Our rehabilitation clinics treat adults who cannot yet walk unaided, and two therapists now move each patient's legs by hand.
We need a wheeled exoskeleton walking trainer that holds the patient upright and walks the legs, with one attendant in charge.

1. Patients weigh up to 100 kg. The machine must carry all of that seated, standing, or on one foot.
2. It must fit lower legs from 410 to 530 mm, knee axis to sole. Refitting between patients must need no tools.
3. Patients come in from the rear, start on a seat 400 to 500 mm high, and are brought to standing by power.
4. It must move both hip and knee in a walking pattern at 20 steps a minute or more. Training takes place on the spot in a treatment room, so it cannot depend on floor travel.
5. It must raise a standing patient by at least 150 mm under power, so that the therapist can work at the legs.
6. It must roll straight through a doorway with 900 mm clear width. Aim for a frame 770 mm wide. Length: at most 1,300 mm in use and 950 mm parked.
7. Aim for 82 kg, because one attendant pushes it.
8. Supply is 230 V mains, 800 W. If the mains fails, we must still be able to get the patient down and out.
9. An emergency stop must be in reach from either side. A leg that stiffens must stop the motion. Moving parts must not trap fingers.
10. It is used indoors and dry, and its surfaces are wiped with disinfectant every day.
11. We expect 200 a year. This is a middle-priced product: cost matters, but not ahead of patient safety.

Processes and suppliers are open.

**Design reasoning**

**Where the weight goes**

I take the patient as 1,000 N and put it in three places: on the seat, shared between the feet, and all on one foot. The last two set the leg drive and the lift. The first sets the frame.

Training on the spot leaves two choices for the feet. A treadmill needs a belt longer than the step. With the hip swinging 15° back and 25° forward, a 947 mm leg moves its foot 947 × (sin 15° + sin 25°) = 645 mm. The belt's bed would also stand where the patient boards, and its mass counts against 82 kg. I choose footplates that hang from the leg frames clear of the floor, so the wheels can stand still or be pushed.

The footplate sits inboard of the calf on a 12 × 60 bar of S355. With the load on the plate's inner edge, 161 mm from the calf tube, a bar 8 mm thick would see 161 N m / 640 mm³ = 252 MPa. In S355 that is 470 / 252 = 1.9 against breaking, short of the 2.5 asked of patient supports, and each step bends it again. At 12 mm it sees 161 / 1,440 = 112 MPa, which is 4.2 against breaking.

**One motor for each leg**

The obvious exoskeleton has a motor at each hip and each knee. Knee motors like the hip's would put about 2.9 kg on each swinging leg, with two more drivers and brakes. A motor straight on the hip must also reverse every step and needs end stops. I use one endlessly turning crank a side. Its 37 mm throw works a thigh lug 110 mm from the hip, and asin(37/110) gives about 20° each way. A link, rocker and knee rod from the same con rod bend the knee in mid swing. The geometry limits the travel. The price is that therapists can change the pace but not the shape of the step.

A 0.8 N m motor through 70:1 and an 18/63 gear pair gives 0.8 × 245 × 0.82 = 160 N m at the crank, and 3,000 / 245 = 12 strides, or 24 steps, a minute. My estimate of the need is 126 N m with the weight shared and 209 N m with all of it on one foot, against a 240 N m peak. The gearbox output sees 160 / 3.5 = 46 N m against its 50 rated, and 69 against 100 at peak. The gearbox can be driven backwards, so a spring-applied brake holds the leg.

I estimate up to 8 kN on the linkage pins. On a 16 × 10 bush that is 50 MPa. The crank overhangs its inner bearing by 43 mm and the bearings are 46 apart, so the inner one takes 8 × 89/46 = 15.5 kN of its 27 kN static rating. Con rod and rocker are forks of two 5 mm S355 plates. The pins are case-hardened 16MnCr5. The gears are C45; their hardening isn't in the model yet, and their tooth stress must be worked out with it.

**Lifting without growing wider**

Telescopic columns would add a tube outside the ones I have. Instead each hip box rides on two 20 mm shafts between the uprights of its own column. The footplate's middle is 240 mm inboard of the lift screw, so one-foot standing gives 240 N m. Bearing rows 205 mm apart turn that into 1.17 kN, or 0.59 kN a block. With the leg fully back the foot is 370 mm behind the screw, which adds 370 / 0.205 / 2 = 900 N a block lengthwise. Together that is 1.1 kN against 2.5 kN. A 1,500 N self-locking screw lifts each side 170 mm. One-foot standing asks for 1,000 N plus about 220 N of hanging parts.

Width is still the hard target. From the middle outward come the hip pad at 178, the hip box from 194 to 341, the guide blocks to 384, the column to 397 and its panel screws to 401. To reach 385 I would have to take 16 mm a side from the patient or the drive. I keep both, so the miss stands: will the clinics take 802 mm?

**Sitting down behind the wheels**

The pelvic pad swings down through 90° to become the seat, with its top about 442 mm high. The load then lies up to 465 mm behind the columns' middle, while on a parking-length base the castors touch at 167. A fixed long base would break the 950 mm parking limit, so the rear legs telescope in the side rails by 307 or 367 mm. A switch in each rail blocks the seat, the walking and the upward lift until they are out. With 700 N on a castor 430 mm behind the rail, the leg tube is weakest at its index holes, just inside the rail: 272 N m / 1,570 mm³ = 173 MPa, in S355.

The seat needs 1,000 N × 0.38 m = 380 N m. The actuator's lever arm there is 59 mm, so it pushes 6.4 kN of its 10. The 30 × 30 × 3 S355 arm sees about 150 MPa. With the load on the seat's rear edge, 165 mm farther back, the push is 9.2 kN and the arm sees about 215 MPa. That is 470 / 215 = 2.2 against breaking, short of 2.5, so the arm needs a stronger section.

The bracket hands 758 N m to two front rails 122 mm apart, a couple of 6.2 kN. I treat each rail as built in at its ends, with 3.1 kN at each bolt row: 3.1 × 330.5² / 719 = 471 N m. With the bolt holes counted as open, a 45 × 35 × 2 tube would keep 2,000 mm³ and see 236 MPa, where 470 / 2.5 = 188 MPa is the most I allow. So the wall is 3 mm, which keeps 2,670 mm³: 471 / 2,670 = 176 MPa. The built-in ends see more, 554 N m, but on the full 4,450 mm³ that is 124 MPa. The rails also twist, which relieves this, so I expect less. Yet 176 is only 6% under, with the load on the seat's middle. At its rear edge the same sum gives 176 × 923 / 758 = 214 MPa, which fails. Before release the relief from twisting must be worked out or the rails made stronger, and their strain must be measured with the load at that edge. The bolts run through welded spacers and must be fully tightened.

**Making two hundred a year**

That number pays for no stamping or die-casting tools. The frame is sawn and bent tube with laser-cut plate, welded in jigs and powder coated. Spacers are welded through a tube wherever a bolt would crush it. Covers are 1 to 1.5 mm sheet, flat or with single folds or rolled corners. The gear case is milled from 6061, because bearing seats and axle bore must agree. The seat and forearm cushions are foam on plywood under wipeable vinyl. Gearmotors, actuators, guides, bearings, castors, screen, supply and drivers are bought.

The console holds an 800 W, 24 V supply, drivers, control board and two stop buttons. Leads plug into its underside and have slack for the full lift. The seat's lead is tied twice under the lower rail, out of the leg's swing. The two drivers together are held to 27.4 A, or 658 W. A 9 Ah battery takes over when the mains fails.

The side frames are welded first, then joined by the front bow and rails, and the seat with its actuator goes on. Each hip is built on the bench and lowered in, and its guide shafts are dropped through from above. Calves, console, outer panels and forearm rests follow. For service the console tray drops on ten screws.

**Against the brief**

- 100 kg seated: missed for now, and the strain in the front rails is still to be measured. The sums above pass with the load on the seat's middle but fail at its rear edge, so the arm must be strengthened, and the rails too unless their twist is shown to relieve them enough. Tipping when someone sits on the seat's rear edge, which lies behind the castors, is to be tested.
- 100 kg standing or on one foot: to be tested, because the forces on linkage and hip axle and the crank torque are estimates. The axle's bending stress is not shown and has to be calculated first.
- Lower leg: met, 397 to 547 mm in 25 mm steps. Calf, cuff, pad and rests set by pin, lever, knob and plunger, without tools.
- Rear entry, powered standing, seat height: met, about 442 mm.
- Pace and pattern: met, 24 steps a minute, on the spot.
- Raise: met, 170 mm. Walking is allowed only in the lowest 50 mm.
- Doorway: met, about 847 mm with pendant and mains lead hanging and the castors trailing.
- Frame width of 770 mm: missed, 802 mm over the panel screws.
- Length: met, about 1,170 mm at the longest setting with castors turned back, and about 840 mm parked. Moving the rear legs takes a hex key.
- Mass of 82 kg: missed, about 97 kg by estimate, to be weighed. Adjustable thighs add to that. Can one attendant still push that? The clinics must say.
- Supply: 230 V met. The 24 V side needs at most 29 A, or 696 W. Charging would add 59 W and leave under 6% for losses, so the controller pauses it while the hips walk; the mains draw, with losses, is to be tested against 800 W.
- Mains failure: met. The battery allows lowering, which takes both lifts 5 A for 21 s and the seat 3.3 A for 41 s, under 0.1 Ah of its 9. Without any power the lifts wind down by key, the hip motors by their hexagons, and the seat has a braked release.
- Stops: met, one button on each side of the console, 92 mm in from its edge and about 1,110 mm up.
- Stiff leg: to be tested. A strain sensor on each knee rod stops both cranks at 25 N m off the learnt course. It reads only the knee, so a stiff hip stays open: a torque limit at the crank must be set for it before release.
- Fingers: to be tested. The lift's edges overlap at every height and bellows close the hip box round the thigh.
- Disinfectant: to be tested on straps and fabric. Paint and vinyl wipe clean.
- Cost: not costed. The parts have to be priced for 200 a year.

Two limits remain that the brief does not ask about. The thigh is fixed at 400 mm from hip to knee, so other thigh lengths put the knee joints out of line. That can hurt a knee, so thigh and knee rod must adjust together without tools, over a range to be worked out. There is 328 mm between the belt's pads, which excludes broad hips. Thinner pads gain less than 60 mm, because the hip boxes stand 388 mm apart. For broader hips the boxes must move outward and the 802 mm grows, but it must grow by less than the 900 − 847 = 53 mm left in the doorway, so I need the clinics' hip breadths first.

**Misplaced knees and too little room for hips**

Both fits are missed for now. Neither change is in the model that follows, and both hold up its release.

design.py (build123d, millimetres) builds the pieces and their assembly, and ends with product, the parts list, where each made piece names the folder of its shop programs. Its other words: bodies: what moves as one, the first standing still; joins: how the copies of a body hold; joints: a tree, each at 0 in the pose drawn; stops: copies that meet at the end of a range; loops: pins that close a linkage; couples: gears, screws, belts and cables; rolls: how it runs on the floor; cables: drawn only; order: each copy with the way it comes from, and how far; show: about six seconds of the product at work; along: threaded on before the wire is fixed; slings: cloth or cord fast to two bodies; carries: the load of its use; yearly: how many are made in a year; spec: the ratings, loads, sizes and flows of such a product; drives: what moves each axis; tools: tool points with their payload. Part 1 of 5:

FILE: design.py
"""Wheeled exoskeleton walking trainer. +x is the open rear, -y the patient's left."""
from functools import cache
from math import acos, asin, atan2, cos, degrees, dist, exp, pi, radians, sin, sqrt, tan

from build123d import *


# Stock: tubes are (width, depth, wall)
FACING, SKIN, SHELL, STRIP, PLATE, SLAB = 1, 1.2, 1.5, 3, 5, 8
RAIL_TUBE, INNER_TUBE, COLUMN_TUBE, BRACE_TUBE = (50, 30, 2), (45, 25, 2), (50, 25, 2), (45, 25, 1.2)
BOW_TUBE, GUARD_TUBE = (*INNER_TUBE[:2], 1.5), (45, 35, 3)  # the front rails carry the seated patient, in bending and in torsion
THIGH_TUBE, CUFF_TUBE, CUFF_ARM_TUBE, BRACKET_TUBE = (45, 30, 2), (55, 35, 2), (15, 30, 1.5), (60, 30, 1.5)
BEAM_TUBE, STRUT_TUBE, ARM_TUBE = (35, 35, 2), (30, 30, 1.5), (30, 30, 3)
POST_TUBE, SOCKET_TUBE = (20, 20, 2), (25, 25, 2)
HANDLE_TUBE, GRIP_TUBE, LOOP_TUBE, COLLAR_TUBE = (25, 1.5), (25, 3), (22, 1.5), (24, 2.5)
SPACER = {6: (10, 1.5), 8: (12, 1.5)}  # welded through a tube wherever a bolt would crush it
WELD_GAP, VENT_HOLE, PIN_PLAY, RIVET_NUT_D = 0.1, 4, 0.2, 7
PITCH = {3: 0.5, 4: 0.7, 5: 0.8, 6: 1, 8: 1.25, 10: 1.5, 12: 1.75}
CLEAR = {3: 3.4, 4: 4.5, 5: 5.5, 6: 6.6, 8: 9, 10: 10.5, 12: 13}
RUN, SLIP = 0.04, 0.02  # play of a shoulder screw in its bush, and of a shaft in a keyed hub

# Base
TRACK = 372  # half track; rails, columns and wheels stand in this plane
RAIL_Z, RAIL_FRONT, RAIL_REAR = 128, -408, 180
RAIL_TOP, RAIL_UNDER, LEG_UNDER = RAIL_Z + RAIL_TUBE[1] / 2, RAIL_Z - RAIL_TUBE[1] / 2, RAIL_Z - INNER_TUBE[1] / 2
BOW_X, BOW_END, BOW_RADIUS = -483, -330, 72
BOW_PATH = [(BOW_END, -TRACK), (BOW_X, -TRACK), (BOW_X, TRACK), (BOW_END, TRACK)]
BOW_BOLTS = (-396, -378)
LEG_FRONT, LEG_REAR, LEG_SETTINGS = -320, 235, (0, 307, 367)  # pushed in for storage only; drawn out to carry a patient
LEG_SCREW_X, LEG_SCREW_Y, LEG_HOLE, LOCK_PLATE, LOCK_PLATE_T = 167, 11, 7, (24, 42, 3), 6
LEG_STOP_X, LEG_STOP_SLOT = LEG_FRONT + 12, 6.5  # a keeper in a slot under the rail stops the leg at its last holes
LEG_SWITCH_X, SWITCH_D, SWITCH_L, SWITCH_GAP = -36, 8, 22, 1  # the leg uncovers it when it is drawn out
WELD_NUT = {5: (10, 4), 8: (14, 6.5)}  # DIN 929: across flats, height
WHEEL_D, WHEEL_W, FRONT_WHEEL_X, FORK_GAP, FORK_W = 80, 26, -377, 36, 58
AXLE_Z = WHEEL_D / 2
CASTOR_X, TRAIL, CASTOR_BLOCK = 205, 38, (24, 40, 20)
BRACE_X, BRACE_TOP, BRACE_SLOPE, BRACE_RADIUS = -245, 425, 33, 60

# Columns
COLUMN_HALF, COLUMN_TOP, COLUMN_RADIUS = 135, 1130, 60
COLUMN_X, COLUMN_Z, COLUMN_BACK = COLUMN_HALF - COLUMN_TUBE[1] / 2, COLUMN_TOP - COLUMN_TUBE[1] / 2, COLUMN_HALF - COLUMN_TUBE[1]
COLUMN_PATH = [(-COLUMN_X, RAIL_TOP), (-COLUMN_X, COLUMN_Z), (COLUMN_X, COLUMN_Z), (COLUMN_X, RAIL_TOP)]
COLUMN_IN, COLUMN_OUT = TRACK - COLUMN_TUBE[0] / 2, TRACK + COLUMN_TUBE[0] / 2
INNER_PANEL_SCREWS = [(s * COLUMN_X, z) for z in (165, 640) for s in (-1, 1)]
PANEL_SCREWS = INNER_PANEL_SCREWS + [(s * (COLUMN_X - COLUMN_RADIUS * (1 - sqrt(0.5))), COLUMN_Z - COLUMN_RADIUS * (1 - sqrt(0.5))) for s in (-1, 1)]
INNER_PANEL_TOP, COLUMN_HOLES, COLUMN_HOLE = 655, (470, 590), 5
VENT_PITCH, VENT_ROW, VENT_SIDES, VENT_AT, VENT_FADE = 40, 38, (6, 26), (-10, 570), (85, 330)  # triangles: lattice, least and largest side, where the largest is, how far they fade
VENT_FIELD = [(20, 305), (45, 330), (95, 520), (95, 580), (-112, 875), (-112, 480)]
LINER, LINER_OUTLINE = 1, [(-10, 295, 20), (60, 295, 20), (108, 480, 20), (108, 600, 20), (-80, 880, 20), (-108, 880, 5), (-108, 440, 20)]  # closes the triangles against fingers
LOOP_X, LOOP_RADIUS, LOOP_Z = 197, 44, (885, 1042)
LOOP_PATH = [(COLUMN_HALF, LOOP_Z[0]), (LOOP_X, LOOP_Z[0]), (LOOP_X, LOOP_Z[1]), (COLUMN_HALF, LOOP_Z[1])]
CLIP_X, CLIP_Y, CLIP_Z = 7 - COLUMN_BACK, COLUMN_IN + 10, (815, 855)  # where the lift leads and the battery lead enter the columns
BATTERY, BATTERY_X, BATTERY_Z = (74, 44, 230), -68, 185
BATTERY_SCREWS = [(BATTERY_X + s * 25, BATTERY_Z + rise) for rise in (22, 212) for s in (-1, 1)]

# Lift
LIFT = 170
GUIDE_D, GUIDE_BORE, GUIDE_X, GUIDE_FOOT_Z = 20, 14, 48, 660
BLOCK, BLOCK_HOLES, BUFFER = (54, 50, 42), 40, 10  # self-aligning ball bushing block of the size SC20
BLOCK_Z = (GUIDE_FOOT_Z + BUFFER + BLOCK[1] / 2, COLUMN_TOP - COLUMN_TUBE[1] - LIFT - BUFFER - BLOCK[1] / 2)
BLOCKS = [(s * GUIDE_X, z) for z in BLOCK_Z for s in (-1, 1)]
BLOCK_SCREWS = [(x + i * BLOCK_HOLES / 2, z + j * BLOCK_HOLES / 2) for x, z in BLOCKS for i in (-1, 1) for j in (-1, 1)]
LIFT_FOOT_Z, LIFT_EYE_Z, EYE_W, LUG_GAP, STUD_D = 168, 690, 14, 15, 25
RIB_W, RIB_Z = 10, (LIFT_EYE_Z + 15, BLOCK_Z[1] + BLOCK[1] / 2)  # a rib as deep as the blocks keeps their two rows in line
RIB_SCREWS = [(0, RIB_Z[0] + 10 + 40 * k) for k in range(6)]
WINDER_Z, WINDER_KEY, WINDER_HOLE = 205, 6, 10  # a hex key winds the lift down without power
SKIRT_X, SKIRT_Z = (-94, 114), (INNER_PANEL_TOP - LIFT - 7, BLOCK_Z[1] + BLOCK[1] / 2)  # it laps the inner panel at every height

# Front rails and seat arm
GUARD_X, GUARD_Y, GUARD_Z, GUARD_RADIUS = -292.5, 359.5, (540, 662), 100
GUARD_PATH = [(-COLUMN_HALF - PLATE, -GUARD_Y), (GUARD_X, -GUARD_Y), (GUARD_X, GUARD_Y), (-COLUMN_HALF - PLATE, GUARD_Y)]
GUARD_BOLTS, GUARD_PLATE, GUARD_VENT = (502, 585, 617, 705, 740, 775), (GUARD_TUBE[1] + 6, 490, 785), 22
TIES_Y, TIE, SEAT_LEAD_D = (-240, -70), (4.8, 1.2), 6  # cable ties hold the seat's lead under the lower rail, out of the leg's swing
SEAT_BOLTS = [(s * 29, t * 11) for s in (-1, 1) for t in (-1, 1)]
SEAT_X, SEAT_Z, SEAT_SWING, SEAT_PRESS = 85, 555, 90, 8  # it swings down to a seat, and on past upright against a slim patient
BEAM_FRONT, BEAM_REAR, STRUT_SLOPE = GUARD_X + GUARD_TUBE[1] / 2 + SLAB, 56, 24
SEAT_PIN, SEAT_LEVER = (-240, 490), 85  # actuator's fixed eye and its lever
SEAT_EYE = (SEAT_X + SEAT_LEVER * sin(radians(SEAT_SWING / 2)), SEAT_Z - SEAT_LEVER * cos(radians(SEAT_SWING / 2)))
SEAT_SPAN = dist(SEAT_PIN, SEAT_EYE)
ARM_NOSE, ARM_REACH, ARM_RADIUS, ARM_LEAN, ARM_RISE = 20, 212, 90, 3, 405
ARM_PATH = [(-ARM_NOSE, 0), (ARM_REACH, 0), (ARM_REACH - ARM_RISE * sin(radians(ARM_LEAN)), ARM_RISE * cos(radians(ARM_LEAN)))]
KNOB_DROP, PAD_TRAVEL, PAD_SLEEVE = 50, (-120, 30), 110
PAD_SETTINGS = range(-60, PAD_TRAVEL[1] + 1, 30)  # the slot runs lower, but no index hole lets the pad be set in the cuffs' path
PAD_PLATE, PAD_SHEET, PAD_PLATE_Z = (118, 245), 2, -8
PAD_SCREWS = [(s * 45, PAD_PLATE_Z + t * 101) for s in (-1, 1) for t in (-1, 1)]
PAD_TOP, PAD_BOTTOM, PAD_WIDTHS, PAD_THICK = 165, -160, (232, 176), 60
BOARD, VINYL, TEE_NUT_D, TEE_NUT_L, PIPING, PAD_EDGE = 9, 1, 7.5, 8, 3, 20
CLAMP_WALL, SLEEVE_OUT, SLEEVE_SHIFT = ARM_TUBE[0] / 2, ARM_TUBE[0] / 2 + BEAM_TUBE[2], -0.5  # a clamp draws its sleeve against the slotted wall
SLIDE_NUT, KEEPER, KEEPER_D, SLOT_W = (22, 34, 8), 16, 6, 8.5  # a shoulder screw beside the clamp keeps the nut captive and square

# Console: its own x runs down the slope from the top rear edge, z is square to its face
CONSOLE_AT, CONSOLE_SLOPE, CONSOLE_DEPTH, CONSOLE_THICK, CONSOLE_CORNER = (-159, 1039), 37, 166, 58, 55
BRACKET_Y, BRACKET_FOOT, BRACKET_MITRE, BRACKET_BOLTS = COLUMN_OUT - 15, 848, 30, (915, 965)
HANDLE_Y, HANDLE_RISE, HANDLE_REACH, HANDLE_RADIUS, HANDLE_END, GRIP_D, GRIP_L = 368, 19, 222, 44, 173, 34, 152
GRIP_BORE = HANDLE_TUBE[0] - 0.8
HANDLE_PATH = [(0, 0), (-HANDLE_REACH, 0), (-HANDLE_REACH, HANDLE_Y - HANDLE_END)]
PILLARS = [(x, s * y) for s in (-1, 1) for x, y in ((-157, 104), (-157, 262), (-12, 125), (-12, 290), (-90, 387))]
SCREEN_X, SCREEN_CUT, SCREEN_SCREWS = -83, (138, 192), [(s * 48, t * 103) for s in (-1, 1) for t in (-1, 1)]  # 7 inch panel
STOP_BUTTON = (-122, 305)
PLUG_D = {"pendant": 12, "seat": 16, "lift": 16, "hip": 20, "battery": 22}  # each kind has its own size, but for seat and lift, which share one
PLUGS = {"pendant": [(-32, -175)], "seat": [(-32, -250)], "lift": [(-80, -288), (-80, 288)], "hip": [(-36, -325), (-36, 325)], "battery": [(-32, 175)]}
INLET, INLET_CUT = (-92, 355), (47, 27.5)  # IEC 60320 C14
EARTH, FRAME_EARTH, MAIN_SWITCH, SWITCH_HOLE = (-60, 365), (345, -30), (-40, 135), 22.4  # IEC 60947-5-1, 22 mm
PCB, PCB_AT, PCB_RISE = (104, 140), (-108, -182), 6
BOARD_PLUGS = {"J1": (-34, 60), "J2": (24, 60), "J3": (-45, -36), "J4": (4, -61), "J5": (-25, -61), "J6": (31, -61), "J7": (45, 22), "J8": (45, -8)}
PCB_HOLES = [(s * (PCB[0] / 2 - 5), t * (PCB[1] / 2 - 5)) for s in (-1, 1) for t in (-1, 1)]
SUPPLY, SUPPLY_AT, SUPPLY_HOLES = (85, 170, 43), (-110, 187), [(s * 28, t * 70) for s in (-1, 1) for t in (-1, 1)]
CHANGEOVER, CHANGEOVER_AT, CHANGEOVER_HOLES = (44, 84, 28), (-38, 238), [(0, -34), (0, 34)]
DRIVER, DRIVER_AT, DRIVER_HOLES = (96, 61, 21), (-90, 45), [(-44, 0), (44, 0)]

# Hip box
HIP_X, HIP_Z = 125, 1015
BOX_FRONT, BOX_REAR, BOX_BOTTOM, BOX_TOP, BOX_CORNER = -97, 214, 900, 1085, 14
SIDE_IN, BOX_OUT = 194, 333  # the side of each plate that faces the patient
BOX_IN, PLATE_OUT = SIDE_IN + SHELL, BOX_OUT + SLAB
BOX_Y, BOX_W, GUIDE_Y = (BOX_IN + BOX_OUT) / 2, BOX_OUT - BOX_IN, PLATE_OUT + SKIN + BLOCK[2] / 2
APRON_HALF, APRON_FOOT, APRON_WINDOW, CREST = 84, 664, (44, 135, 12), (104, 1112)  # the crest always laps the column's top, so that no slot closes there
BAR, POSTS_X, SOCKET_Z, LOCK_Z = 15, (-65, 184), (920, 1077.5), 1050
BAR_OFF = (SOCKET_TUBE[0] + BAR) / 2
BARS = [(POSTS_X[0] - BAR_OFF, 931), (POSTS_X[0] - BAR_OFF, LOCK_Z), (POSTS_X[1] + BAR_OFF, 931), (POSTS_X[1] + BAR_OFF, 1028), (POSTS_X[1] - BAR_OFF, 1068)]
POST_LINER = (26, POST_TUBE[0] - 0.8, 6)  # a rubber collar whose grip carries the unlocked rest: outside, inside, height
HIP_PAD, HIP_PAD_AT = (264, 172, 16), (60, 992)
MOUTH_X, MOUTH_Y, ROD_LANE, MOTOR_NOTCH = (-25, 197), (217, 275), (-56, 206), -79  # 25 clear of the thigh at the rear end of its swing and more at the front
FLOOR_X, FLOOR_RISE, FLOOR_PITCH, FLOOR_SCREW_Z = (56, MOUTH_X[1] - 1), 20, 40, 911
FOLD_DEPTH, FOLD_PITCH, FOLD_SKIN, FOLD_TAB = 8, 8, 0.6, 6  # bellows close the mouth before and behind the thigh


def polar(radius, angle, x=0.0, z=0.0):
    return (x + radius * cos(radians(angle)), z + radius * sin(radians(angle)))


# Gait linkage. One turn of the crank is one stride: the con rod swings the thigh from 15 back to 25 forward, and through link, rocker and knee rod
# it bends the knee to 60 in mid swing and holds it straight from heel strike on. Points are measured from the hip
LEG_Y, THIGH = 250, 400
KNEE_Z, KNEE_HALF = HIP_Z - THIGH, RAIL_TUBE[0] / 2 + PLATE
CRANK_X, CRANK_R, CRANK_ANGLE = -110, 37, 229
CRANK_PIN, LUG_PIN, LINK_PINS, KNEE_LEVER = polar(CRANK_R, CRANK_ANGLE, CRANK_X), (-95, -56), ((-70, -23), (-41, 26)), (-70, 20)
# The patient stands on the footplates, so the pins carry up to 8 kN. Con rod and rocker are forks of two plates, and each of their pins stands in both
LEVER_T, LINK_T, LUG_T, LAYER_GAP, BUSH_L = 8, 8, 10, 1, 10
FORK = 2 * PLATE + BUSH_L + LAYER_GAP
LUG_IN, LEVER_IN = LEG_Y - LUG_T / 2, LEG_Y - RAIL_TUBE[0] / 2 - LEVER_T  # the side of each piece that faces the patient
CON_ROD_IN, ROCKER_IN = (LUG_IN - k * (LAYER_GAP + FORK) for k in (1, 2))
LINK_Y, ROD_Y = CON_ROD_IN + FORK / 2, ROCKER_IN + FORK / 2
PIN_D, PIN_BORE, BIG_PIN_D, BIG_BORE, PIN_PRESS_FIT = 16, 18, 20, 23, 0.03  # pins, and the seats of their ISO 3547 bushes
ROD_W, PIN_EYE, ROD_EYE, LUG_EYE, LUG_ROOT = 24, 14, 16, 15, 36
FORK_EYE = 22  # round the lug pin and the rocker pin, which are loaded beside their forks
ROD_PIN_HEAD, ROD_PIN_SHANK, ROD_PIN_THREAD = (24, 4), 13, (12, 18)  # across flats and height; fitted in the lever; size and length
CRANK_BOSS, ROCKER_BOSS, CRANK_BUSH_L, ROCKER_BUSH_L = (28, BIG_BORE, 35), (42, 34, 26), 15, 25  # bosses: outside, bore, length
SENSOR, SENSOR_DROP, SENSOR_SCREWS = (14, 40, 4), 44, (-15, 15)  # a strain sensor on each knee rod reads the knee's torque

# Hip drive
MODULE, PINION_TEETH, CRANK_TEETH, BACKLASH, GEAR_W, GEAR_IN, GEAR_WINDOW = 2, 18, 63, 0.1, 15, 260, 32
CRANK_AT = (HIP_X + CRANK_X, HIP_Z)
PINION_AT = (CRANK_AT[0], HIP_Z - MODULE * (PINION_TEETH + CRANK_TEETH) / 2)
PINION_BORE, PINION_KEY, PINION_KEYWAY = 16, 5, 2.3  # DIN 6885
CIRCLIP = {16: (15.2, 1, 22), 25: (23.9, 1.2, 31), 30: (28.6, 1.5, 38)}  # DIN 471 by its shaft: groove, thickness, outside
BEARING, HIP_BEARING, BEARING_FIT = (25, 52, 15), (30, 55, 13), 0.03  # NJ205 and NJ1006, each pair with its flanges outward, in N7 seats
CASE_W, CASE_ENDS, CASE_THROUGH, CASE_WINDOW, PILOT = 57, (33, 25), 44, (-52, 32), 4  # the outer crank bearing stands out as the case's pilot
CASE_IN, CASE_THREAD = BOX_OUT - CASE_W, 14
CASE_SCREWS, CASE_DOWEL, DOWEL = [(x, s * z) for x, z in ((-72, 20), (-30, 17)) for s in (-1, 1)], (-24, 0), (6, 16)
HUB, HUB_THROUGH, AXLE_COLLAR, AXLE_BORE = (65, 46), 50, 37, 18
HUB_IN, HUB_OUT = LEG_Y - HUB[1] / 2, LEG_Y + HUB[1] / 2
ROCKER_BUSH_IN = HUB_IN - 0.2 - ROCKER_BUSH_L
ROCKER_BOSS_IN = ROCKER_BUSH_IN + ROCKER_BUSH_L - LAYER_GAP / 2 - ROCKER_BOSS[2]
GEARBOX_HOLES, GEARBOX_DOWELS = ([polar(28, angle) for angle in angles] for angles in (range(0, 360, 90), (45, 135)))
MOTOR_OFFSET, MOTOR_D, MOTOR_FOOT, MOTOR_SOCKET_Z = 64, 56, 780, 835  # the motor hangs more than 25 clear of the thigh

# Leg
THIGH_NOSE, KNEE_GAP, KNEE_BOLTS, THIGH_SCREW_Z = 18, 28, (-42, -65), 16
KNEE_DOME, CALF_CAP = 24, 2  # a dome about the knee's axis and a cap on the calf keep their gap under a finger's width at every angle
BOSS_D, BOSS_BORE, KNEE_BOSS_L, SEAT_BOSS_L = 20, 14, 47.5, 32.5
CALF_FOOT, CALF_PIN_Z, CALF_SETTINGS, INDEX_D = 219, 248, range(-100, 51, 25), 8.2  # knee to sole 397 to 547; at the longest the toe stays 35 above the floor
SLIDER_TOP, SOLE_Z = 400, 115
CUFF_Z, CUFF_TRAVEL, CUFF_SLEEVE, CUFF_Y, CUFF_HALF, CUFF_FRONT, CUFF_RADIUS = 505, 80, 54, 125, 82.5, 8, 66
CUFF_SHELL, CUFF_PAD, CLOTH, FOAM = (145, 470, 545, 15), (255, 445, 590, 55), 2, 12  # rear end, bottom, top, corner
CUFF_STRAP, CUFF_STRAP_AT, CUFF_STRAP_DROOP, TAPE = (50, 290), (225, 535), 6, 1  # hook tape lines every strap from end to end, so that it catches however far it is drawn
CUFF_TAPE, SHELL_TAPE = 90, 62  # loop tape on the inner wing, and on the shell for the strap's tail
TAB, HIP_TAB_X = (44, 22, 10, 50), -40  # the tabs of the strap between hip pad and cuff: root, shoulder, tip, height
FOOT_Y, FOOT_HALF, TOE_X, HEEL_X, HEEL_H, HEEL_SLOT = 132, 66, -78, 132, 48, (26, 4, 38)  # slot: length, width, height
FOOT_BAR, FOOT_BAR_T, FOOT_SCREW_X, FOOT_SCREWS = (60, 78, 280), 12, 143, (FOOT_Y - 44, FOOT_Y + 44)
EAR, EAR_H, WEBBING, STRAPS = (-48, 52), 36, (38, 2), ((-24, 72, 34), (28, 106, 36))  # straps: x, height, radius
EAR_TAIL = (128, 20)  # each ear runs on as a low flange that carries the heel: its end and height
STRAP_SCREW_Z, STRAP_HOLE, STRAP_LAP, CLINCH_HOLE, EAR_CORNER = 24, 5.2, 64, 6.4, 10
STRAP_WASHER = 15

# Forearm rests, trunk belt and pendant
REST_Z, REST_Y, REST_X, REST_W, POST_L = 1181, 265, (-84, 222), 130, 186
REST_SETTINGS, PLUNGER_D, PLUNGER_STROKE = [22.5 * k for k in range(-4, 3)], 5, 5
REST_CROWN = ((REST_X[0], 60, 24), (28, 68, 60), (88, 48, 90), (REST_X[1], 45, 20))  # x, height, radius
REST_SCREWS = [(x, s * 38) for x in (-30, 150) for s in (-1, 1)]
GRIP_AT, GRIP_TOP = (-103, 250), 1333
BELT_FRONT, BELT_RADIUS, BELT = -40, 90, (150, 976, 1166, 45)  # rear end, bottom, top, corner
BELT_CROWN = [(-84, BELT[1]), (-35, 960, 120), (35, 960, 120), (84, BELT[1]), (84, BELT[2]), (35, 1194, 80), (-35, 1194, 80), (-84, BELT[2])]
BELT_STRAP_Z, BACK_STRAP_Z, STRAP_SEAM, SEAM_GAP = 1106, 1147, 40, 0.2  # each strap is sewn into a loop round a bar of the anchor on its hip box
ANCHOR_X, ANCHOR_BARS, ANCHOR_SLOT, ANCHOR_TOP = (150, 200), (14, 12), (5, 42), 1178
BACK_STRAP_END, BUCKLE = -20, (52, 11, 46)  # the back strap lies open beside the belt; buckled behind the trunk, it rises with the lift
PENDANT, PENDANT_AT = (58, 22, 142), (146, -411, 878)

SIDES = (-1, 1)
X, Y, Z = Vector(1, 0, 0), Vector(0, 1, 0), Vector(0, 0, 1)
BASE = (Align.CENTER, Align.CENTER, Align.MIN)
HUNG = (Align.CENTER, Align.CENTER, Align.MAX)
CUT = Mode.SUBTRACT


# Sketches and features that many pieces share
def corner(stock):
    return min(1.5 * stock[2], 4)


def box_section(stock, turned=False):
    w, h, wall = stock
    with BuildSketch() as section:
        RectangleRounded(w, h, corner(stock), rotation=90 * turned)
        RectangleRounded(w - 2 * wall, h - 2 * wall, corner(stock) - wall, rotation=90 * turned, mode=CUT)
    return section.sketch


def ring(outer, inner):
    with BuildSketch() as section:
        Circle(outer / 2)
        Circle(inner / 2, mode=CUT)
    return section.sketch


def pipe_section(stock):
    return ring(stock[0], stock[0] - 2 * stock[1])


def outline(*corners):
    """A polygon whose corners (x, y, radius) are rounded."""
    with BuildSketch() as shape:
        with BuildLine():
            Polyline(*[c[:2] for c in corners], close=True)
        make_face()
        for x, y, *radius in corners:
            if radius:
                fillet(shape.vertices().sort_by_distance((x, y, 0))[0], radius[0])
    return shape.sketch


def hull(*circles):
    """Circles (centre, radius), anticlockwise, and the tangents between them."""
    pairs = list(zip(circles, circles[1:] + circles[:1]))
    normals = [degrees(atan2(b[1] - a[1], b[0] - a[0]) - acos((ra - rb) / dist(a, b))) for (a, ra), (b, rb) in pairs]
    with BuildSketch() as shape:
        with BuildLine():
            for ((a, ra), (b, rb)), start, end in zip(pairs, normals[-1:] + normals, normals):
                CenterArc(a, ra, start, (end - start) % 360)
                Line(polar(ra, end, *a), polar(rb, end, *b))
        make_face()
    return shape.sketch


def lobe(a, ra, b, rb):
    return hull((a, ra), (b, rb))


def route(plane, points, radius):
    with BuildLine(plane) as path:
        FilletPolyline(*points, radius=radius)
    return path.wire()


def band(points, thickness):
    """The section of a bent strip. points (x, y, radius) follow its right face; the radius is negative where it turns right."""
    inner = []
    for k, (x, y, *radius) in enumerate(points):
        ways = [(Vector(*b[:2]) - Vector(*a[:2])).normalized() for a, b in zip(points[max(k - 1, 0):], points[max(k - 1, 0) + 1:k + 2])]
        left = sum((Z.cross(w) for w in ways), Vector())
        spot = Vector(x, y) + left * (thickness / left.dot(Z.cross(ways[0])))
        inner.append((spot.X, spot.Y, *(r - thickness for r in radius)))
    return outline(*[(x, y, *map(abs, radius)) for x, y, *radius in points + inner[::-1]])


def horseshoe(half, front, rear, radius, inset=0):
    """The points of a U that is open toward +x, for band()."""
    half, front, radius = half - inset, front + inset, radius - inset
    return [(rear, half), (front, half, radius), (front, -half, radius), (rear, -half)]


def punch(points, d):
    with Locations(*points):
        Circle(d / 2, mode=CUT)


def bore(points, way, d, depth):
    with Locations(*[Plane(p, z_dir=way) for p in points]):
        Cylinder(d / 2, depth, align=BASE, mode=CUT)


def through(points, way, d, length):
    """Holes that reach equally far to both sides of their points."""
    with Locations(*[Plane(p, z_dir=way) for p in points]):
        Cylinder(d / 2, length, mode=CUT)


def drill(points, way, d, depth):
    """A blind hole that ends in the drill's point."""
    bore(points, way, d, depth)
    with Locations(*[Plane(Vector(p) + way * depth, z_dir=way) for p in points]):
        Cone(d / 2, 0, 0.3 * d, align=BASE, mode=CUT)


def tap(points, way, size, depth):
    drill(points, way, round(size - PITCH[size], 1), depth + 3 * PITCH[size])
    bore(points, way, size, depth)


def pipe(stock, length):
    """A sawn length of round tube, centred on z."""
    with BuildPart() as piece:
        extrude(pipe_section(stock), length / 2, both=True)
    return piece.part


def turned(*points):
    """The half section (radius, z) of a round piece."""
    return Plane.XZ * outline(*points)


def keyway(bore_d, width, depth):
    with BuildSketch() as shape:
        Circle(bore_d / 2)
        Rectangle(width, bore_d / 2 + depth, align=(Align.CENTER, Align.MIN))
    return shape.sketch


def gear(teeth):
    """Involute spur teeth, 20 degrees, one of them along x."""
    pitch = MODULE * teeth / 2
    base, tip, root = pitch * cos(radians(20)), pitch + MODULE, pitch - 1.25 * MODULE
    roll = lambda r: degrees(sqrt(max((r / base) ** 2 - 1, 0)) - atan2(sqrt(max(r * r - base * base, 0)), base))
    half = lambda r: degrees((pi * MODULE / 2 - BACKLASH) / 2 / pitch) + roll(pitch) - roll(r)
    low = max(base, root)
    with BuildSketch() as tooth:
        with BuildLine():
            for s in SIDES:
                ThreePointArc(*[polar(r, s * half(r)) for r in (low, (low + tip) / 2 - 0.3, tip)])
                Line(polar(root - 1, s * half(low)), polar(low, s * half(low)))
            ThreePointArc(*[polar(tip, s * half(tip)) for s in (-1, 0, 1)])
            Line(*[polar(root - 1, s * half(low)) for s in SIDES])
        make_face()
    with BuildSketch() as shape:
        Circle(root)
        with PolarLocations(0, teeth):
            add(tooth.sketch)
    return shape.sketch


def slot(start, end, width, way, depth):
    """A slot between two end points, cut from the face that they lie on."""
    start, end = Vector(start), Vector(end)
    with BuildSketch() as shape:
        SlotOverall((end - start).length, width)
    extrude(Plane((start + end) / 2, end - start, way) * shape.sketch, depth, mode=CUT)


def circlip_groove(shaft, face, way):
    """The profile of a groove that begins at a face and runs that way along z."""
    groove, thick, _ = CIRCLIP[shaft]
    return [(shaft / 2, face), (groove / 2, face), (groove / 2, face + way * (thick + 0.1)), (shaft / 2, face + way * (thick + 0.1))]


# Base and columns
LEG_SLOT = (LEG_STOP_X - KEEPER_D, LEG_STOP_X + LEG_SETTINGS[-1] + KEEPER_D / 2)


def make_side_rail():
    with BuildPart() as piece:
        extrude(Plane.YZ.offset(RAIL_FRONT) * box_section(RAIL_TUBE), RAIL_REAR - RAIL_FRONT)
        through([(x, 0, 0) for x in BOW_BOLTS], Y, CLEAR[6], RAIL_TUBE[0])
        bore([(LEG_SCREW_X, s * LEG_SCREW_Y, 0) for s in SIDES], Z, CLEAR[6], RAIL_TUBE[1])
        bore([(LEG_SWITCH_X, 0, 0)], Z, CLEAR[SWITCH_D], RAIL_TUBE[1])
        slot(*[(x, 0, 0) for x in LEG_SLOT], LEG_STOP_SLOT, -Z, RAIL_TUBE[1])
    return piece.part


def make_lock_plate():
    with BuildPart() as piece:
        with BuildSketch():
            RectangleRounded(*LOCK_PLATE)
            punch([(0, s * LEG_SCREW_Y) for s in SIDES], 6)
        extrude(amount=LOCK_PLATE_T)
    return piece.part


def make_rail_spacer():
    return pipe(SPACER[6], INNER_TUBE[1])


def make_seat_spacer():
    return pipe(SPACER[6], GUARD_TUBE[1])


def make_bow_spacer():
    return pipe(SPACER[6], BOW_TUBE[0])


def make_column_spacer():
    return pipe(SPACER[8], COLUMN_TUBE[1])


def make_bracket_spacer():
    return pipe(SPACER[8], BRACKET_TUBE[0])


def make_calf_spacer():
    return pipe(SPACER[8], RAIL_TUBE[0])


def make_guide_collar():
    with BuildPart() as piece:
        extrude(ring(COLLAR_TUBE[0], GUIDE_D), COLUMN_TUBE[1] / 2, both=True)
    return piece.part


def make_front_bow():
    with BuildPart() as piece:
        sweep(Plane((*BOW_PATH[0], 0), Y, X) * box_section(BOW_TUBE), route(Plane.XY, BOW_PATH, BOW_RADIUS))
        through([(x, s * TRACK, 0) for x in BOW_BOLTS for s in SIDES], Y, SPACER[6][0] + WELD_GAP, BOW_TUBE[0])
    return piece.part


def make_rear_leg():
    with BuildPart() as piece:
        extrude(Plane.YZ.offset(LEG_FRONT) * box_section(INNER_TUBE), LEG_REAR - LEG_FRONT)
        bore([(CASTOR_X, 0, 0)], -Z, CLEAR[12], INNER_TUBE[1])
        bore([(LEG_STOP_X, 0, 0)], -Z, CLEAR[KEEPER_D], INNER_TUBE[1])
        bore([(LEG_SCREW_X - out, s * LEG_SCREW_Y, 0) for out in LEG_SETTINGS for s in SIDES], Z, LEG_HOLE, INNER_TUBE[1])  # index holes
    return piece.part


def make_castor_block():
    with BuildPart() as piece:
        Box(*CASTOR_BLOCK, align=BASE)
        fillet(piece.edges().filter_by(Axis.X), 1)
        bore([(0, 0, 0)], Z, 12, CASTOR_BLOCK[2])
    return piece.part


def make_fork_plate():
    with BuildPart() as piece:
        with BuildSketch():
            add(outline((-FORK_W / 2, RAIL_UNDER - AXLE_Z), (-FORK_W / 2, -18, 28), (FORK_W / 2, -18, 28), (FORK_W / 2, RAIL_UNDER - AXLE_Z)))
            punch([(0, 0)], 8 + 2 * PIN_PLAY)
        extrude(amount=STRIP / 2, both=True)
    return piece.part


BRACE_OVER = 12  # trimmed off the top end
BRACE_PATH = [(BRACE_X, RAIL_TOP), (BRACE_X, BRACE_TOP - (-COLUMN_HALF - BRACE_X) * tan(radians(BRACE_SLOPE))), polar(BRACE_OVER, BRACE_SLOPE, -COLUMN_HALF, BRACE_TOP)]


def make_brace():
    with BuildPart() as piece:
        sweep(Pos(BRACE_X, 0, RAIL_TOP) * box_section(BRACE_TUBE, turned=True), route(Plane.XZ, BRACE_PATH, BRACE_RADIUS))
        split(bisect_by=Plane.YZ.offset(-COLUMN_HALF), keep=Keep.BOTTOM)
    return piece.part


def column(side):
    width, depth, _ = COLUMN_TUBE
    with BuildPart() as piece:
        sweep(Pos(-COLUMN_X, 0, RAIL_TOP) * box_section(COLUMN_TUBE, turned=True), route(Plane.XZ, COLUMN_PATH, COLUMN_RADIUS))
        bore([(x, 0, z) for x, z in PANEL_SCREWS], side * Y, RIVET_NUT_D, width)
        bore([(x, 0, z) for x, z in INNER_PANEL_SCREWS], -side * Y, RIVET_NUT_D, width)
        through([(-COLUMN_X, side * (GUARD_Y - TRACK), z) for z in GUARD_BOLTS], X, SPACER[6][0] + WELD_GAP, depth)
        through([(-COLUMN_X, side * (BRACKET_Y - TRACK), z) for z in BRACKET_BOLTS], X, SPACER[8][0] + WELD_GAP, depth)
        through([(s * GUIDE_X, side * (GUIDE_Y - TRACK), COLUMN_Z) for s in SIDES], Z, COLLAR_TUBE[0] + WELD_GAP, depth)
        bore([(COLUMN_X, 0, z) for z in LOOP_Z], X, VENT_HOLE, depth)  # vents of the loop handle
        bore([(COLUMN_X, side * (GUARD_Y - TRACK), z) for z in COLUMN_HOLES], X, COLUMN_HOLE, depth)
    return piece.part


def make_left_column():
    return column(-1)


def make_right_column():
    return column(1)


def make_loop_handle():
    with BuildPart() as piece:
        sweep(Plane((COLUMN_HALF, 0, LOOP_Z[0]), z_dir=X) * pipe_section(LOOP_TUBE), route(Plane.XZ, LOOP_PATH, LOOP_RADIUS))
    return piece.part


def make_guide_foot():
    with BuildPart() as piece:
        with BuildSketch():
            add(outline((GUIDE_X - 16, -15, 5), (COLUMN_BACK, -15), (COLUMN_BACK, 15), (GUIDE_X - 16, 15, 5)))
            punch([(GUIDE_X, 0)], CLEAR[8])
        extrude(amount=-PLATE)
    return piece.part


def make_lift_lug():
    with BuildPart() as piece:
        with BuildSketch():
            add(outline((-22, RAIL_TOP - LIFT_FOOT_Z), (22, RAIL_TOP - LIFT_FOOT_Z), (13, 14, 12), (-13, 14, 12)))
            punch([(0, 0)], CLEAR[10])
        extrude(amount=PLATE / 2, both=True)
    return piece.part


def vents():
    """Triangles (x, z, side, angle) on a lattice; they shrink toward the rim of their field."""
    for row in range(-7, 8):
        for k in range(-5, 6):
            up = (k + row) % 2
            x, z = VENT_AT[0] + k * VENT_PITCH / 2, VENT_AT[1] + VENT_ROW * (row + (-1 if up else 1) / 6)
            side = VENT_SIDES[1] * exp(-(((x - VENT_AT[0]) / VENT_FADE[0]) ** 2) - ((z - VENT_AT[1]) / VENT_FADE[1]) ** 2)
            if all((b[0] - a[0]) * (z - a[1]) > (b[1] - a[1]) * (x - a[0]) for a, b in zip(VENT_FIELD, VENT_FIELD[1:] + VENT_FIELD[:1])):
                yield x, z, max(2 * round(side / 2), VENT_SIDES[0]), 90 if up else -90


def make_outer_panel():
    with BuildPart() as piece:
        with BuildSketch():
            add(outline((-COLUMN_HALF, RAIL_TOP + 2, 2), (COLUMN_HALF, RAIL_TOP + 2, 2), *[(s * COLUMN_HALF, COLUMN_TOP, COLUMN_RADIUS + COLUMN_TUBE[1] / 2) for s in (1, -1)]))
            punch(PANEL_SCREWS, CLEAR[5])
            for x, z, side, angle in vents():
                with Locations((x, z)):
                    RegularPolygon(side / sqrt(3), 3, rotation=angle, mode=CUT)
        extrude(amount=FACING / 2, both=True)
    return piece.part


def make_panel_liner():
    with BuildPart() as piece:
        with BuildSketch():
            add(outline(*LINER_OUTLINE))
        extrude(amount=LINER / 2, both=True)
    return piece.part


def inner_panel(battery_screws):
    with BuildPart() as piece:
        with BuildSketch():
            add(outline(*[(s * COLUMN_HALF, z, 2) for s, z in ((-1, RAIL_TOP + 2), (1, RAIL_TOP + 2), (1, INNER_PANEL_TOP), (-1, INNER_PANEL_TOP))]))
            punch(INNER_PANEL_SCREWS + battery_screws, CLEAR[5])
            punch([(0, WINDER_Z)], WINDER_HOLE)
        extrude(amount=SKIN / 2, both=True)
    return piece.part


def make_inner_panel():
    return inner_panel([])


def make_battery_panel():
    return inner_panel(BATTERY_SCREWS)


# Front rails, seat bracket and seat arm
def make_front_rail():
    with BuildPart() as piece:
        sweep(Plane((*GUARD_PATH[0], 0), Y, X) * box_section(GUARD_TUBE, turned=True), route(Plane.XY, GUARD_PATH, GUARD_RADIUS))
        through([(GUARD_X, y, z) for y, z in SEAT_BOLTS], X, SPACER[6][0] + WELD_GAP, GUARD_TUBE[1])
    return piece.part


def make_rail_plate():
    width, bottom, top = GUARD_PLATE
    with BuildPart() as piece:
        with BuildSketch():
            with Locations((0, (bottom + top) / 2)):
                RectangleRounded(width, top - bottom, 5)
            punch([(0, z) for z in GUARD_BOLTS], CLEAR[6])
            punch([(0, z) for z in GUARD_Z], GUARD_VENT)  # vents of the rails
        extrude(amount=PLATE)
    return piece.part


def make_seat_plate():
    low, high = GUARD_Z
    half = [(22, SEAT_PIN[1] - 24, 6), (22, low - 22, 4), (42, low - 22, 4), (42, low + 40, 4), (20, low + 40, 4), (20, high - 22, 4), (42, high - 22, 4), (42, high + 22, 4)]
    with BuildPart() as piece:
        with BuildSketch():
            add(outline(*half, *[(-y, z, r) for y, z, r in half[::-1]]))
            punch([(y, z + rise) for z in GUARD_Z for y, rise in SEAT_BOLTS], 6)
            punch([(0, SEAT_Z), (0, high)], 10)  # vents of beam and strut
        extrude(amount=SLAB)
    return piece.part


def make_seat_beam():
    with BuildPart() as piece:
        extrude(Plane.YZ.offset(BEAM_FRONT) * box_section(BEAM_TUBE), BEAM_REAR - BEAM_FRONT)
    return piece.part


STRUT_L = (GUARD_Z[1] - SEAT_Z - BEAM_TUBE[1] / 2) / sin(radians(STRUT_SLOPE))


def make_seat_strut():
    with BuildPart() as piece:
        extrude(Plane.YZ.offset(-20) * box_section(STRUT_TUBE), STRUT_L + 70)
        split(bisect_by=Plane((0, 0, 0), z_dir=(cos(radians(STRUT_SLOPE)), 0, sin(radians(STRUT_SLOPE)))))
        split(bisect_by=Plane((STRUT_L, 0, 0), z_dir=(-sin(radians(STRUT_SLOPE)), 0, cos(radians(STRUT_SLOPE)))))
    return piece.part


def make_seat_cheek():
    with BuildPart() as piece:
        with BuildSketch():
            add(lobe((0, 0), 20, (-75, 0), 12))
            punch([(0, 0)], 12 + PIN_PLAY)
        extrude(amount=PLATE / 2, both=True)
    return piece.part


def make_seat_lug():
    front, top = BEAM_FRONT - SEAT_PIN[0], SEAT_Z - BEAM_TUBE[1] / 2 - SEAT_PIN[1]
    with BuildPart() as piece:
        with BuildSketch():
            add(outline((front, -18), (14, -18, 14), (24, top), (front, top)))
            punch([(0, 0)], 10 + PIN_PLAY)
        extrude(amount=PLATE / 2, both=True)
    return piece.part


ARM_TOP = Pos(ARM_PATH[2][0], 0, ARM_PATH[2][1]) * Rot(0, -ARM_LEAN, 0)
ARM_SLOT = (PAD_TRAVEL[0] - KNOB_DROP - KEEPER - KEEPER_D / 2, PAD_TRAVEL[1] - KNOB_DROP + SLOT_W / 2)
ARM_HOLES = [rise - KNOB_DROP for rise in PAD_SETTINGS]  # the knob's tip enters one of them


def make_seat_arm():
    with BuildPart() as piece:
        sweep(Plane.YZ.offset(-ARM_NOSE) * box_section(ARM_TUBE), route(Plane.XZ, ARM_PATH, ARM_RADIUS))
        through([(0, 0, 0)], Y, BOSS_D + WELD_GAP, ARM_TUBE[0])
        with BuildSketch(Plane(ARM_TOP * Pos(ARM_TUBE[0] / 2, 0, sum(ARM_SLOT) / 2) * Rot(0, 90, 0))):
            SlotOverall(ARM_SLOT[1] - ARM_SLOT[0], SLOT_W)
        extrude(amount=-ARM_TUBE[2], mode=CUT)
        bore([(ARM_TOP * Pos(0, 0, z)).position for z in ARM_HOLES], -ARM_TOP.x_axis.direction, INDEX_D, ARM_TUBE[0])
    return piece.part


def make_seat_lever():
    x, z = SEAT_EYE[0] - SEAT_X, SEAT_EYE[1] - SEAT_Z
    with BuildPart() as piece:
        with BuildSketch():
            add(outline((12, -15), (x - 10, z - 15, 14), (x + 15, z - 15, 14), (x + 35, -15)))
            punch([(x, z)], 10 + PIN_PLAY)
        extrude(amount=PLATE / 2, both=True)
    return piece.part


def boss(outer, inner, length):
    a, b, end = inner / 2, outer / 2, length / 2
    with BuildPart() as piece:
        revolve(turned((a, -end + 0.5), (a + 0.5, -end), (b - 0.5, -end), (b, -end + 0.5), (b, end - 0.5), (b - 0.5, end), (a + 0.5, end), (a, end - 0.5)))
    return piece.part


def make_seat_boss():
    return boss(BOSS_D, BOSS_BORE, SEAT_BOSS_L)


def make_pad_sleeve():
    with BuildPart() as piece:
        extrude(box_section(BEAM_TUBE), PAD_SLEEVE / 2, both=True)
        through([(0, 0, 0)], X, SLOT_W, BEAM_TUBE[0])
        bore([(0, 0, -KEEPER)], X, CLEAR[KEEPER_D], BEAM_TUBE[0])
    return piece.part


def make_slide_nut():
    with BuildPart() as piece:
        with BuildSketch():
            with Locations((0, KEEPER / 2 - 1)):
                RectangleRounded(*SLIDE_NUT[:2], 2)
            punch([(0, 0)], 8)
            punch([(0, KEEPER)], 5)
        extrude(amount=-SLIDE_NUT[2])
    return piece.part


def make_pad_plate():
    with BuildPart() as piece:
        with BuildSketch():
            with Locations((0, PAD_PLATE_Z)):
                RectangleRounded(*PAD_PLATE, 10)
            punch(PAD_SCREWS, CLEAR[6])
            punch([(0, 0)], CLEAR[10])  # clears the knob's tip
        extrude(amount=PAD_SHEET)
    return piece.part


def pad_outline(inset):
    top, bottom = PAD_WIDTHS[0] / 2 - inset, PAD_WIDTHS[1] / 2 - inset
    return outline((-bottom, PAD_BOTTOM + inset, 36 - inset), (bottom, PAD_BOTTOM + inset, 36 - inset), (top, PAD_TOP - inset, 36 - inset), (-top, PAD_TOP - inset, 36 - inset))


def pad_body(inset):
    with BuildPart() as body:
        extrude(pad_outline(inset), PAD_THICK - inset)
        fillet(body.edges().group_by(Axis.Z)[-1], PAD_EDGE - inset)
    return body.part


def make_pad_board():
    with BuildPart() as piece:
        extrude(pad_outline(VINYL), BOARD)
        bore([(x, y, 0) for x, y in PAD_SCREWS], Z, TEE_NUT_D, BOARD)
    return piece.part


def make_pad_foam():
    with BuildPart() as piece:
        add(pad_body(VINYL))
        split(bisect_by=Plane.XY.offset(BOARD))
    return piece.part


def make_pad_cover():
    with BuildPart() as piece:
        add(pad_body(0))
        add(pad_body(VINYL), mode=CUT)
    return piece.part


# Console
def console_outline():
    return outline((-STRIP, -COLUMN_OUT), (-STRIP, COLUMN_OUT), (-CONSOLE_DEPTH, COLUMN_OUT, CONSOLE_CORNER), (-CONSOLE_DEPTH, -COLUMN_OUT, CONSOLE_CORNER))


def make_console_top():
    with BuildPart() as piece:
        with BuildSketch():
            add(console_outline())
            with Locations((SCREEN_X, 0)):
                RectangleRounded(*SCREEN_CUT, 2, mode=CUT)
            punch([(SCREEN_X + x, y) for x, y in SCREEN_SCREWS], CLEAR[3])
            punch([(STOP_BUTTON[0], s * STOP_BUTTON[1]) for s in SIDES], SWITCH_HOLE)
        extrude(amount=-FACING)
    return piece.part


BAND_SECTION, BAND_H = horseshoe(COLUMN_OUT, -CONSOLE_DEPTH, -STRIP, CONSOLE_CORNER), CONSOLE_THICK - FACING - SKIN


def make_console_band():
    with BuildPart() as piece:
        extrude(band(BAND_SECTION, FACING), BAND_H, dir=Z)
    return piece.part

def make_console_back():
    ear = HANDLE_RISE + 17
    half = [(COLUMN_OUT, -CONSOLE_THICK), (COLUMN_OUT, ear, 4), (HANDLE_Y - 20, ear, 12), (HANDLE_Y - 36, 0, 10)]
    with BuildPart() as piece:
        with BuildSketch():
            add(outline(*half, *[(-c[0], *c[1:]) for c in half[::-1]]))
            punch([(s * (HANDLE_Y + 6), HANDLE_RISE) for s in SIDES], 5)  # vents
            punch([FRAME_EARTH], 4)
        extrude(amount=-STRIP)
    return piece.part


def make_console_pillar():
    with BuildPart() as piece:
        Cylinder(4, BAND_H, align=BASE)
        tap([(0, 0, 0)], Z, 4, 10)
    return piece.part


BRACKET_X = -COLUMN_HALF - BRACKET_TUBE[0] / 2
BRACKET_ENDS = (BRACKET_FOOT + BRACKET_TUBE[0] / 2 * tan(radians(BRACKET_MITRE)), CONSOLE_AT[1] + (BRACKET_X - CONSOLE_AT[0]) / tan(radians(CONSOLE_SLOPE)))


def make_console_bracket():
    low, high = BRACKET_ENDS
    with BuildPart() as piece:
        extrude(Plane.XY.offset(low - 50) * box_section(BRACKET_TUBE), high - low + 100)
        split(bisect_by=Plane((0, 0, low), z_dir=(sin(radians(BRACKET_MITRE)), 0, cos(radians(BRACKET_MITRE)))))
        split(bisect_by=Plane((0, 0, high), z_dir=(cos(radians(CONSOLE_SLOPE)), 0, -sin(radians(CONSOLE_SLOPE)))))
        through([(0, 0, z) for z in BRACKET_BOLTS], X, SPACER[8][0] + WELD_GAP, BRACKET_TUBE[0])
    return piece.part


def make_bracket_cap():  # flat, on the bracket's mitred foot
    with BuildPart() as piece:
        with BuildSketch():
            RectangleRounded(round(BRACKET_TUBE[0] / cos(radians(BRACKET_MITRE))) - 1, BRACKET_TUBE[1] - 1, 2)
        extrude(amount=-SHELL)
    return piece.part


def make_push_handle():
    with BuildPart() as piece:
        sweep(Plane.YZ * pipe_section(HANDLE_TUBE), route(Plane.XY, HANDLE_PATH, HANDLE_RADIUS))
    return piece.part


PCB_POSTS = [(PCB_AT[0] + x, PCB_AT[1] + y) for x, y in PCB_HOLES]
UNIT_SCREWS = [(SUPPLY_AT[0] + x, SUPPLY_AT[1] + y) for x, y in SUPPLY_HOLES] + [(DRIVER_AT[0] + x, s * DRIVER_AT[1] + y) for s in SIDES for x, y in DRIVER_HOLES]
UNIT_SCREWS += [(CHANGEOVER_AT[0] + x, CHANGEOVER_AT[1] + y) for x, y in CHANGEOVER_HOLES]


def make_console_tray():
    with BuildPart() as piece:
        with BuildSketch():
            add(console_outline())
            punch(PILLARS + UNIT_SCREWS, CLEAR[4])
            punch([EARTH], 4)
            for kind, points in PLUGS.items():
                punch(points, PLUG_D[kind] + PIN_PLAY)
            punch([MAIN_SWITCH], SWITCH_HOLE)
            punch(PCB_POSTS, 4.2)
            with Locations(INLET):
                RectangleRounded(*INLET_CUT, 1, mode=CUT)
            with Locations((-135, 318), (-48, -212), (-22, 0), (-150, 0)):  # air for supply and drivers
                with GridLocations(0, 7, 1, 6):
                    SlotOverall(18, 3, mode=CUT)
        extrude(amount=SKIN)
    return piece.part


def make_control_board():
    with BuildPart() as piece:
        with BuildSketch():
            Rectangle(*PCB)
            punch(PCB_HOLES, 3.2)
        extrude(amount=1.6)
    return piece.part


# Hip box
def from_hip(points):
    return [(HIP_X + x, HIP_Z + z) for x, z in points]


GEARBOX_SCREWS, GEARBOX_PINS = ([(PINION_AT[0] + x, PINION_AT[1] + z) for x, z in holes] for holes in (GEARBOX_HOLES, GEARBOX_DOWELS))
PLATE_DOWELS, PILOT_BORE = from_hip([CASE_DOWEL]) + GEARBOX_PINS, BEARING[1] + SLIP
FLOOR_SCREWS = [(sum(FLOOR_X) / 2 - k * FLOOR_PITCH, FLOOR_SCREW_Z) for k in (0, 1)]
BOX_CORNERS = [(BOX_REAR, BOX_BOTTOM, BOX_CORNER), (BOX_REAR, BOX_TOP, BOX_CORNER), (BOX_FRONT, BOX_TOP, BOX_CORNER)]


def make_hip_plate():
    with BuildPart() as piece:
        with BuildSketch():
            add(outline(*BOX_CORNERS[:2], (CREST[0], BOX_TOP, 10), (*CREST, 15), (BOX_FRONT, CREST[1], 15), (BOX_FRONT, BOX_BOTTOM, 8),
                        (-APRON_HALF, BOX_BOTTOM, 4), (-APRON_HALF, APRON_FOOT, 10), (APRON_HALF, APRON_FOOT, 10), (APRON_HALF, BOX_BOTTOM, 20)))
            with Locations(*[(s * GUIDE_X, sum(BLOCK_Z) / 2) for s in SIDES]):  # closed by the skirt
                RectangleRounded(*APRON_WINDOW, mode=CUT)
            punch([CRANK_AT], PILOT_BORE)
            punch(PLATE_DOWELS, DOWEL[0])
            punch(BARS + GEARBOX_SCREWS, CLEAR[6])
            punch(from_hip(CASE_SCREWS) + [(HIP_X, HIP_Z), (0, LIFT_EYE_Z)], CLEAR[8])
            punch(BLOCK_SCREWS + RIB_SCREWS, 5)
            punch(FLOOR_SCREWS, 4)
        extrude(amount=SLAB / 2, both=True)
    return piece.part


def make_lift_skirt():
    with BuildPart() as piece:
        with BuildSketch():
            with Locations((sum(SKIRT_X) / 2, sum(SKIRT_Z) / 2)):
                RectangleRounded(SKIRT_X[1] - SKIRT_X[0], SKIRT_Z[1] - SKIRT_Z[0], 10)
            punch(BLOCK_SCREWS + RIB_SCREWS, CLEAR[5])
            punch([(0, LIFT_EYE_Z)], STUD_D + 1)
            punch(GEARBOX_SCREWS[3:], 12)
        extrude(amount=SKIN / 2, both=True)
    return piece.part


def make_lift_rib():
    with BuildPart() as piece:
        with Locations((0, sum(RIB_Z) / 2)):
            Box(RIB_W, RIB_Z[1] - RIB_Z[0], BLOCK[2], align=BASE)
        bore([(x, z, 0) for x, z in RIB_SCREWS], Z, CLEAR[5], BLOCK[2])
    return piece.part


def make_box_side():
    with BuildPart() as piece:
        with BuildSketch():
            add(outline(*BOX_CORNERS, (BOX_FRONT, BOX_BOTTOM, BOX_CORNER)))
            punch(BARS, CLEAR[6])
        extrude(amount=SHELL / 2, both=True)
    return piece.part


WRAP_SECTION = [(MOUTH_X[1], BOX_BOTTOM), *BOX_CORNERS, (BOX_FRONT, BOX_BOTTOM, BOX_CORNER), (MOUTH_X[1] - 6, BOX_BOTTOM)]
MOUTH_NOTCHES = ((ROD_LANE[0], ROD_LANE[1], MOUTH_Y[0]), (MOUTH_X[0], ROD_LANE[1], BOX_OUT + 1), (MOTOR_NOTCH, MOUTH_Y[1], BOX_OUT + 1))  # front end and two edges: for knee rod, thigh and motor
POST_WINDOW, PLUNGER_HOLE = (POST_TUBE[0] + 2, POST_TUBE[1] + 2, 3), 12


def box_wrap(side):
    with BuildPart() as piece:
        extrude(Plane.XZ * band(WRAP_SECTION, SKIN), BOX_W / 2, both=True)
        with BuildSketch(Plane.XY.offset(BOX_TOP)):
            with Locations(*[(x, 0) for x in POSTS_X]):
                RectangleRounded(*POST_WINDOW)
        extrude(amount=-SKIN, mode=CUT)
        for front, near, far in MOUTH_NOTCHES:
            with Locations((front, side * ((near + far) / 2 - BOX_Y), BOX_BOTTOM)):
                Box(MOUTH_X[1] - 1 - front, far - near, 4 * SKIN, align=(Align.MIN, Align.CENTER, Align.CENTER), mode=CUT)
        bore([(BOX_FRONT, 0, LOCK_Z)], X, PLUNGER_HOLE, SKIN)
    return piece.part


def make_left_wrap():
    return box_wrap(-1)


def make_right_wrap():
    return box_wrap(1)


FLOOR_SECTION = [(MOUTH_Y[1] - BOX_OUT, 0), (0, 0, 2.5 * SKIN), (0, FLOOR_RISE)]
FLOOR_HOLES = [k * FLOOR_PITCH for k in (-1, 0, 1)]  # left and right use the middle one and the one before it


def make_box_floor():
    with BuildPart() as piece:
        extrude(Plane.YZ * band(FLOOR_SECTION, SKIN), (FLOOR_X[1] - FLOOR_X[0]) / 2, both=True)
        bore([(x, 0, FLOOR_SCREW_Z - BOX_BOTTOM) for x in FLOOR_HOLES], -Y, CLEAR[4], SKIN)
    return piece.part


def make_box_bar():
    with BuildPart() as piece:
        Box(BAR, BOX_W, BAR)
        for s in SIDES:
            tap([(0, s * BOX_W / 2, 0)], -s * Y, 6, 20)
        through([(0, 0, 0)], X, 8, BAR)
    return piece.part


def make_rest_socket():
    with BuildPart() as piece:
        extrude(Plane.XY.offset(SOCKET_Z[0]) * box_section(SOCKET_TUBE), SOCKET_Z[1] - SOCKET_Z[0])
        bore([(0, 0, LOCK_Z)], -X, CLEAR[8], SOCKET_TUBE[0])
    return piece.part


def make_post_liner():
    outer, inner, height = POST_LINER
    with BuildPart() as piece:
        with BuildSketch():
            RectangleRounded(outer, outer, 4)
            RectangleRounded(inner, inner, corner(POST_TUBE), mode=CUT)
        extrude(amount=height)
    return piece.part


LIFT_STUD_L = TRACK - 8 - PLATE_OUT


def make_lift_stud():
    with BuildPart() as piece:
        extrude(ring(STUD_D, 8), LIFT_STUD_L)
    return piece.part


# Hip drive
CASE_SEAT_D, CASE_SEATS, LEAD_IN = BEARING[1] - BEARING_FIT, (BEARING[2] - PILOT, BEARING[2]), 0.5
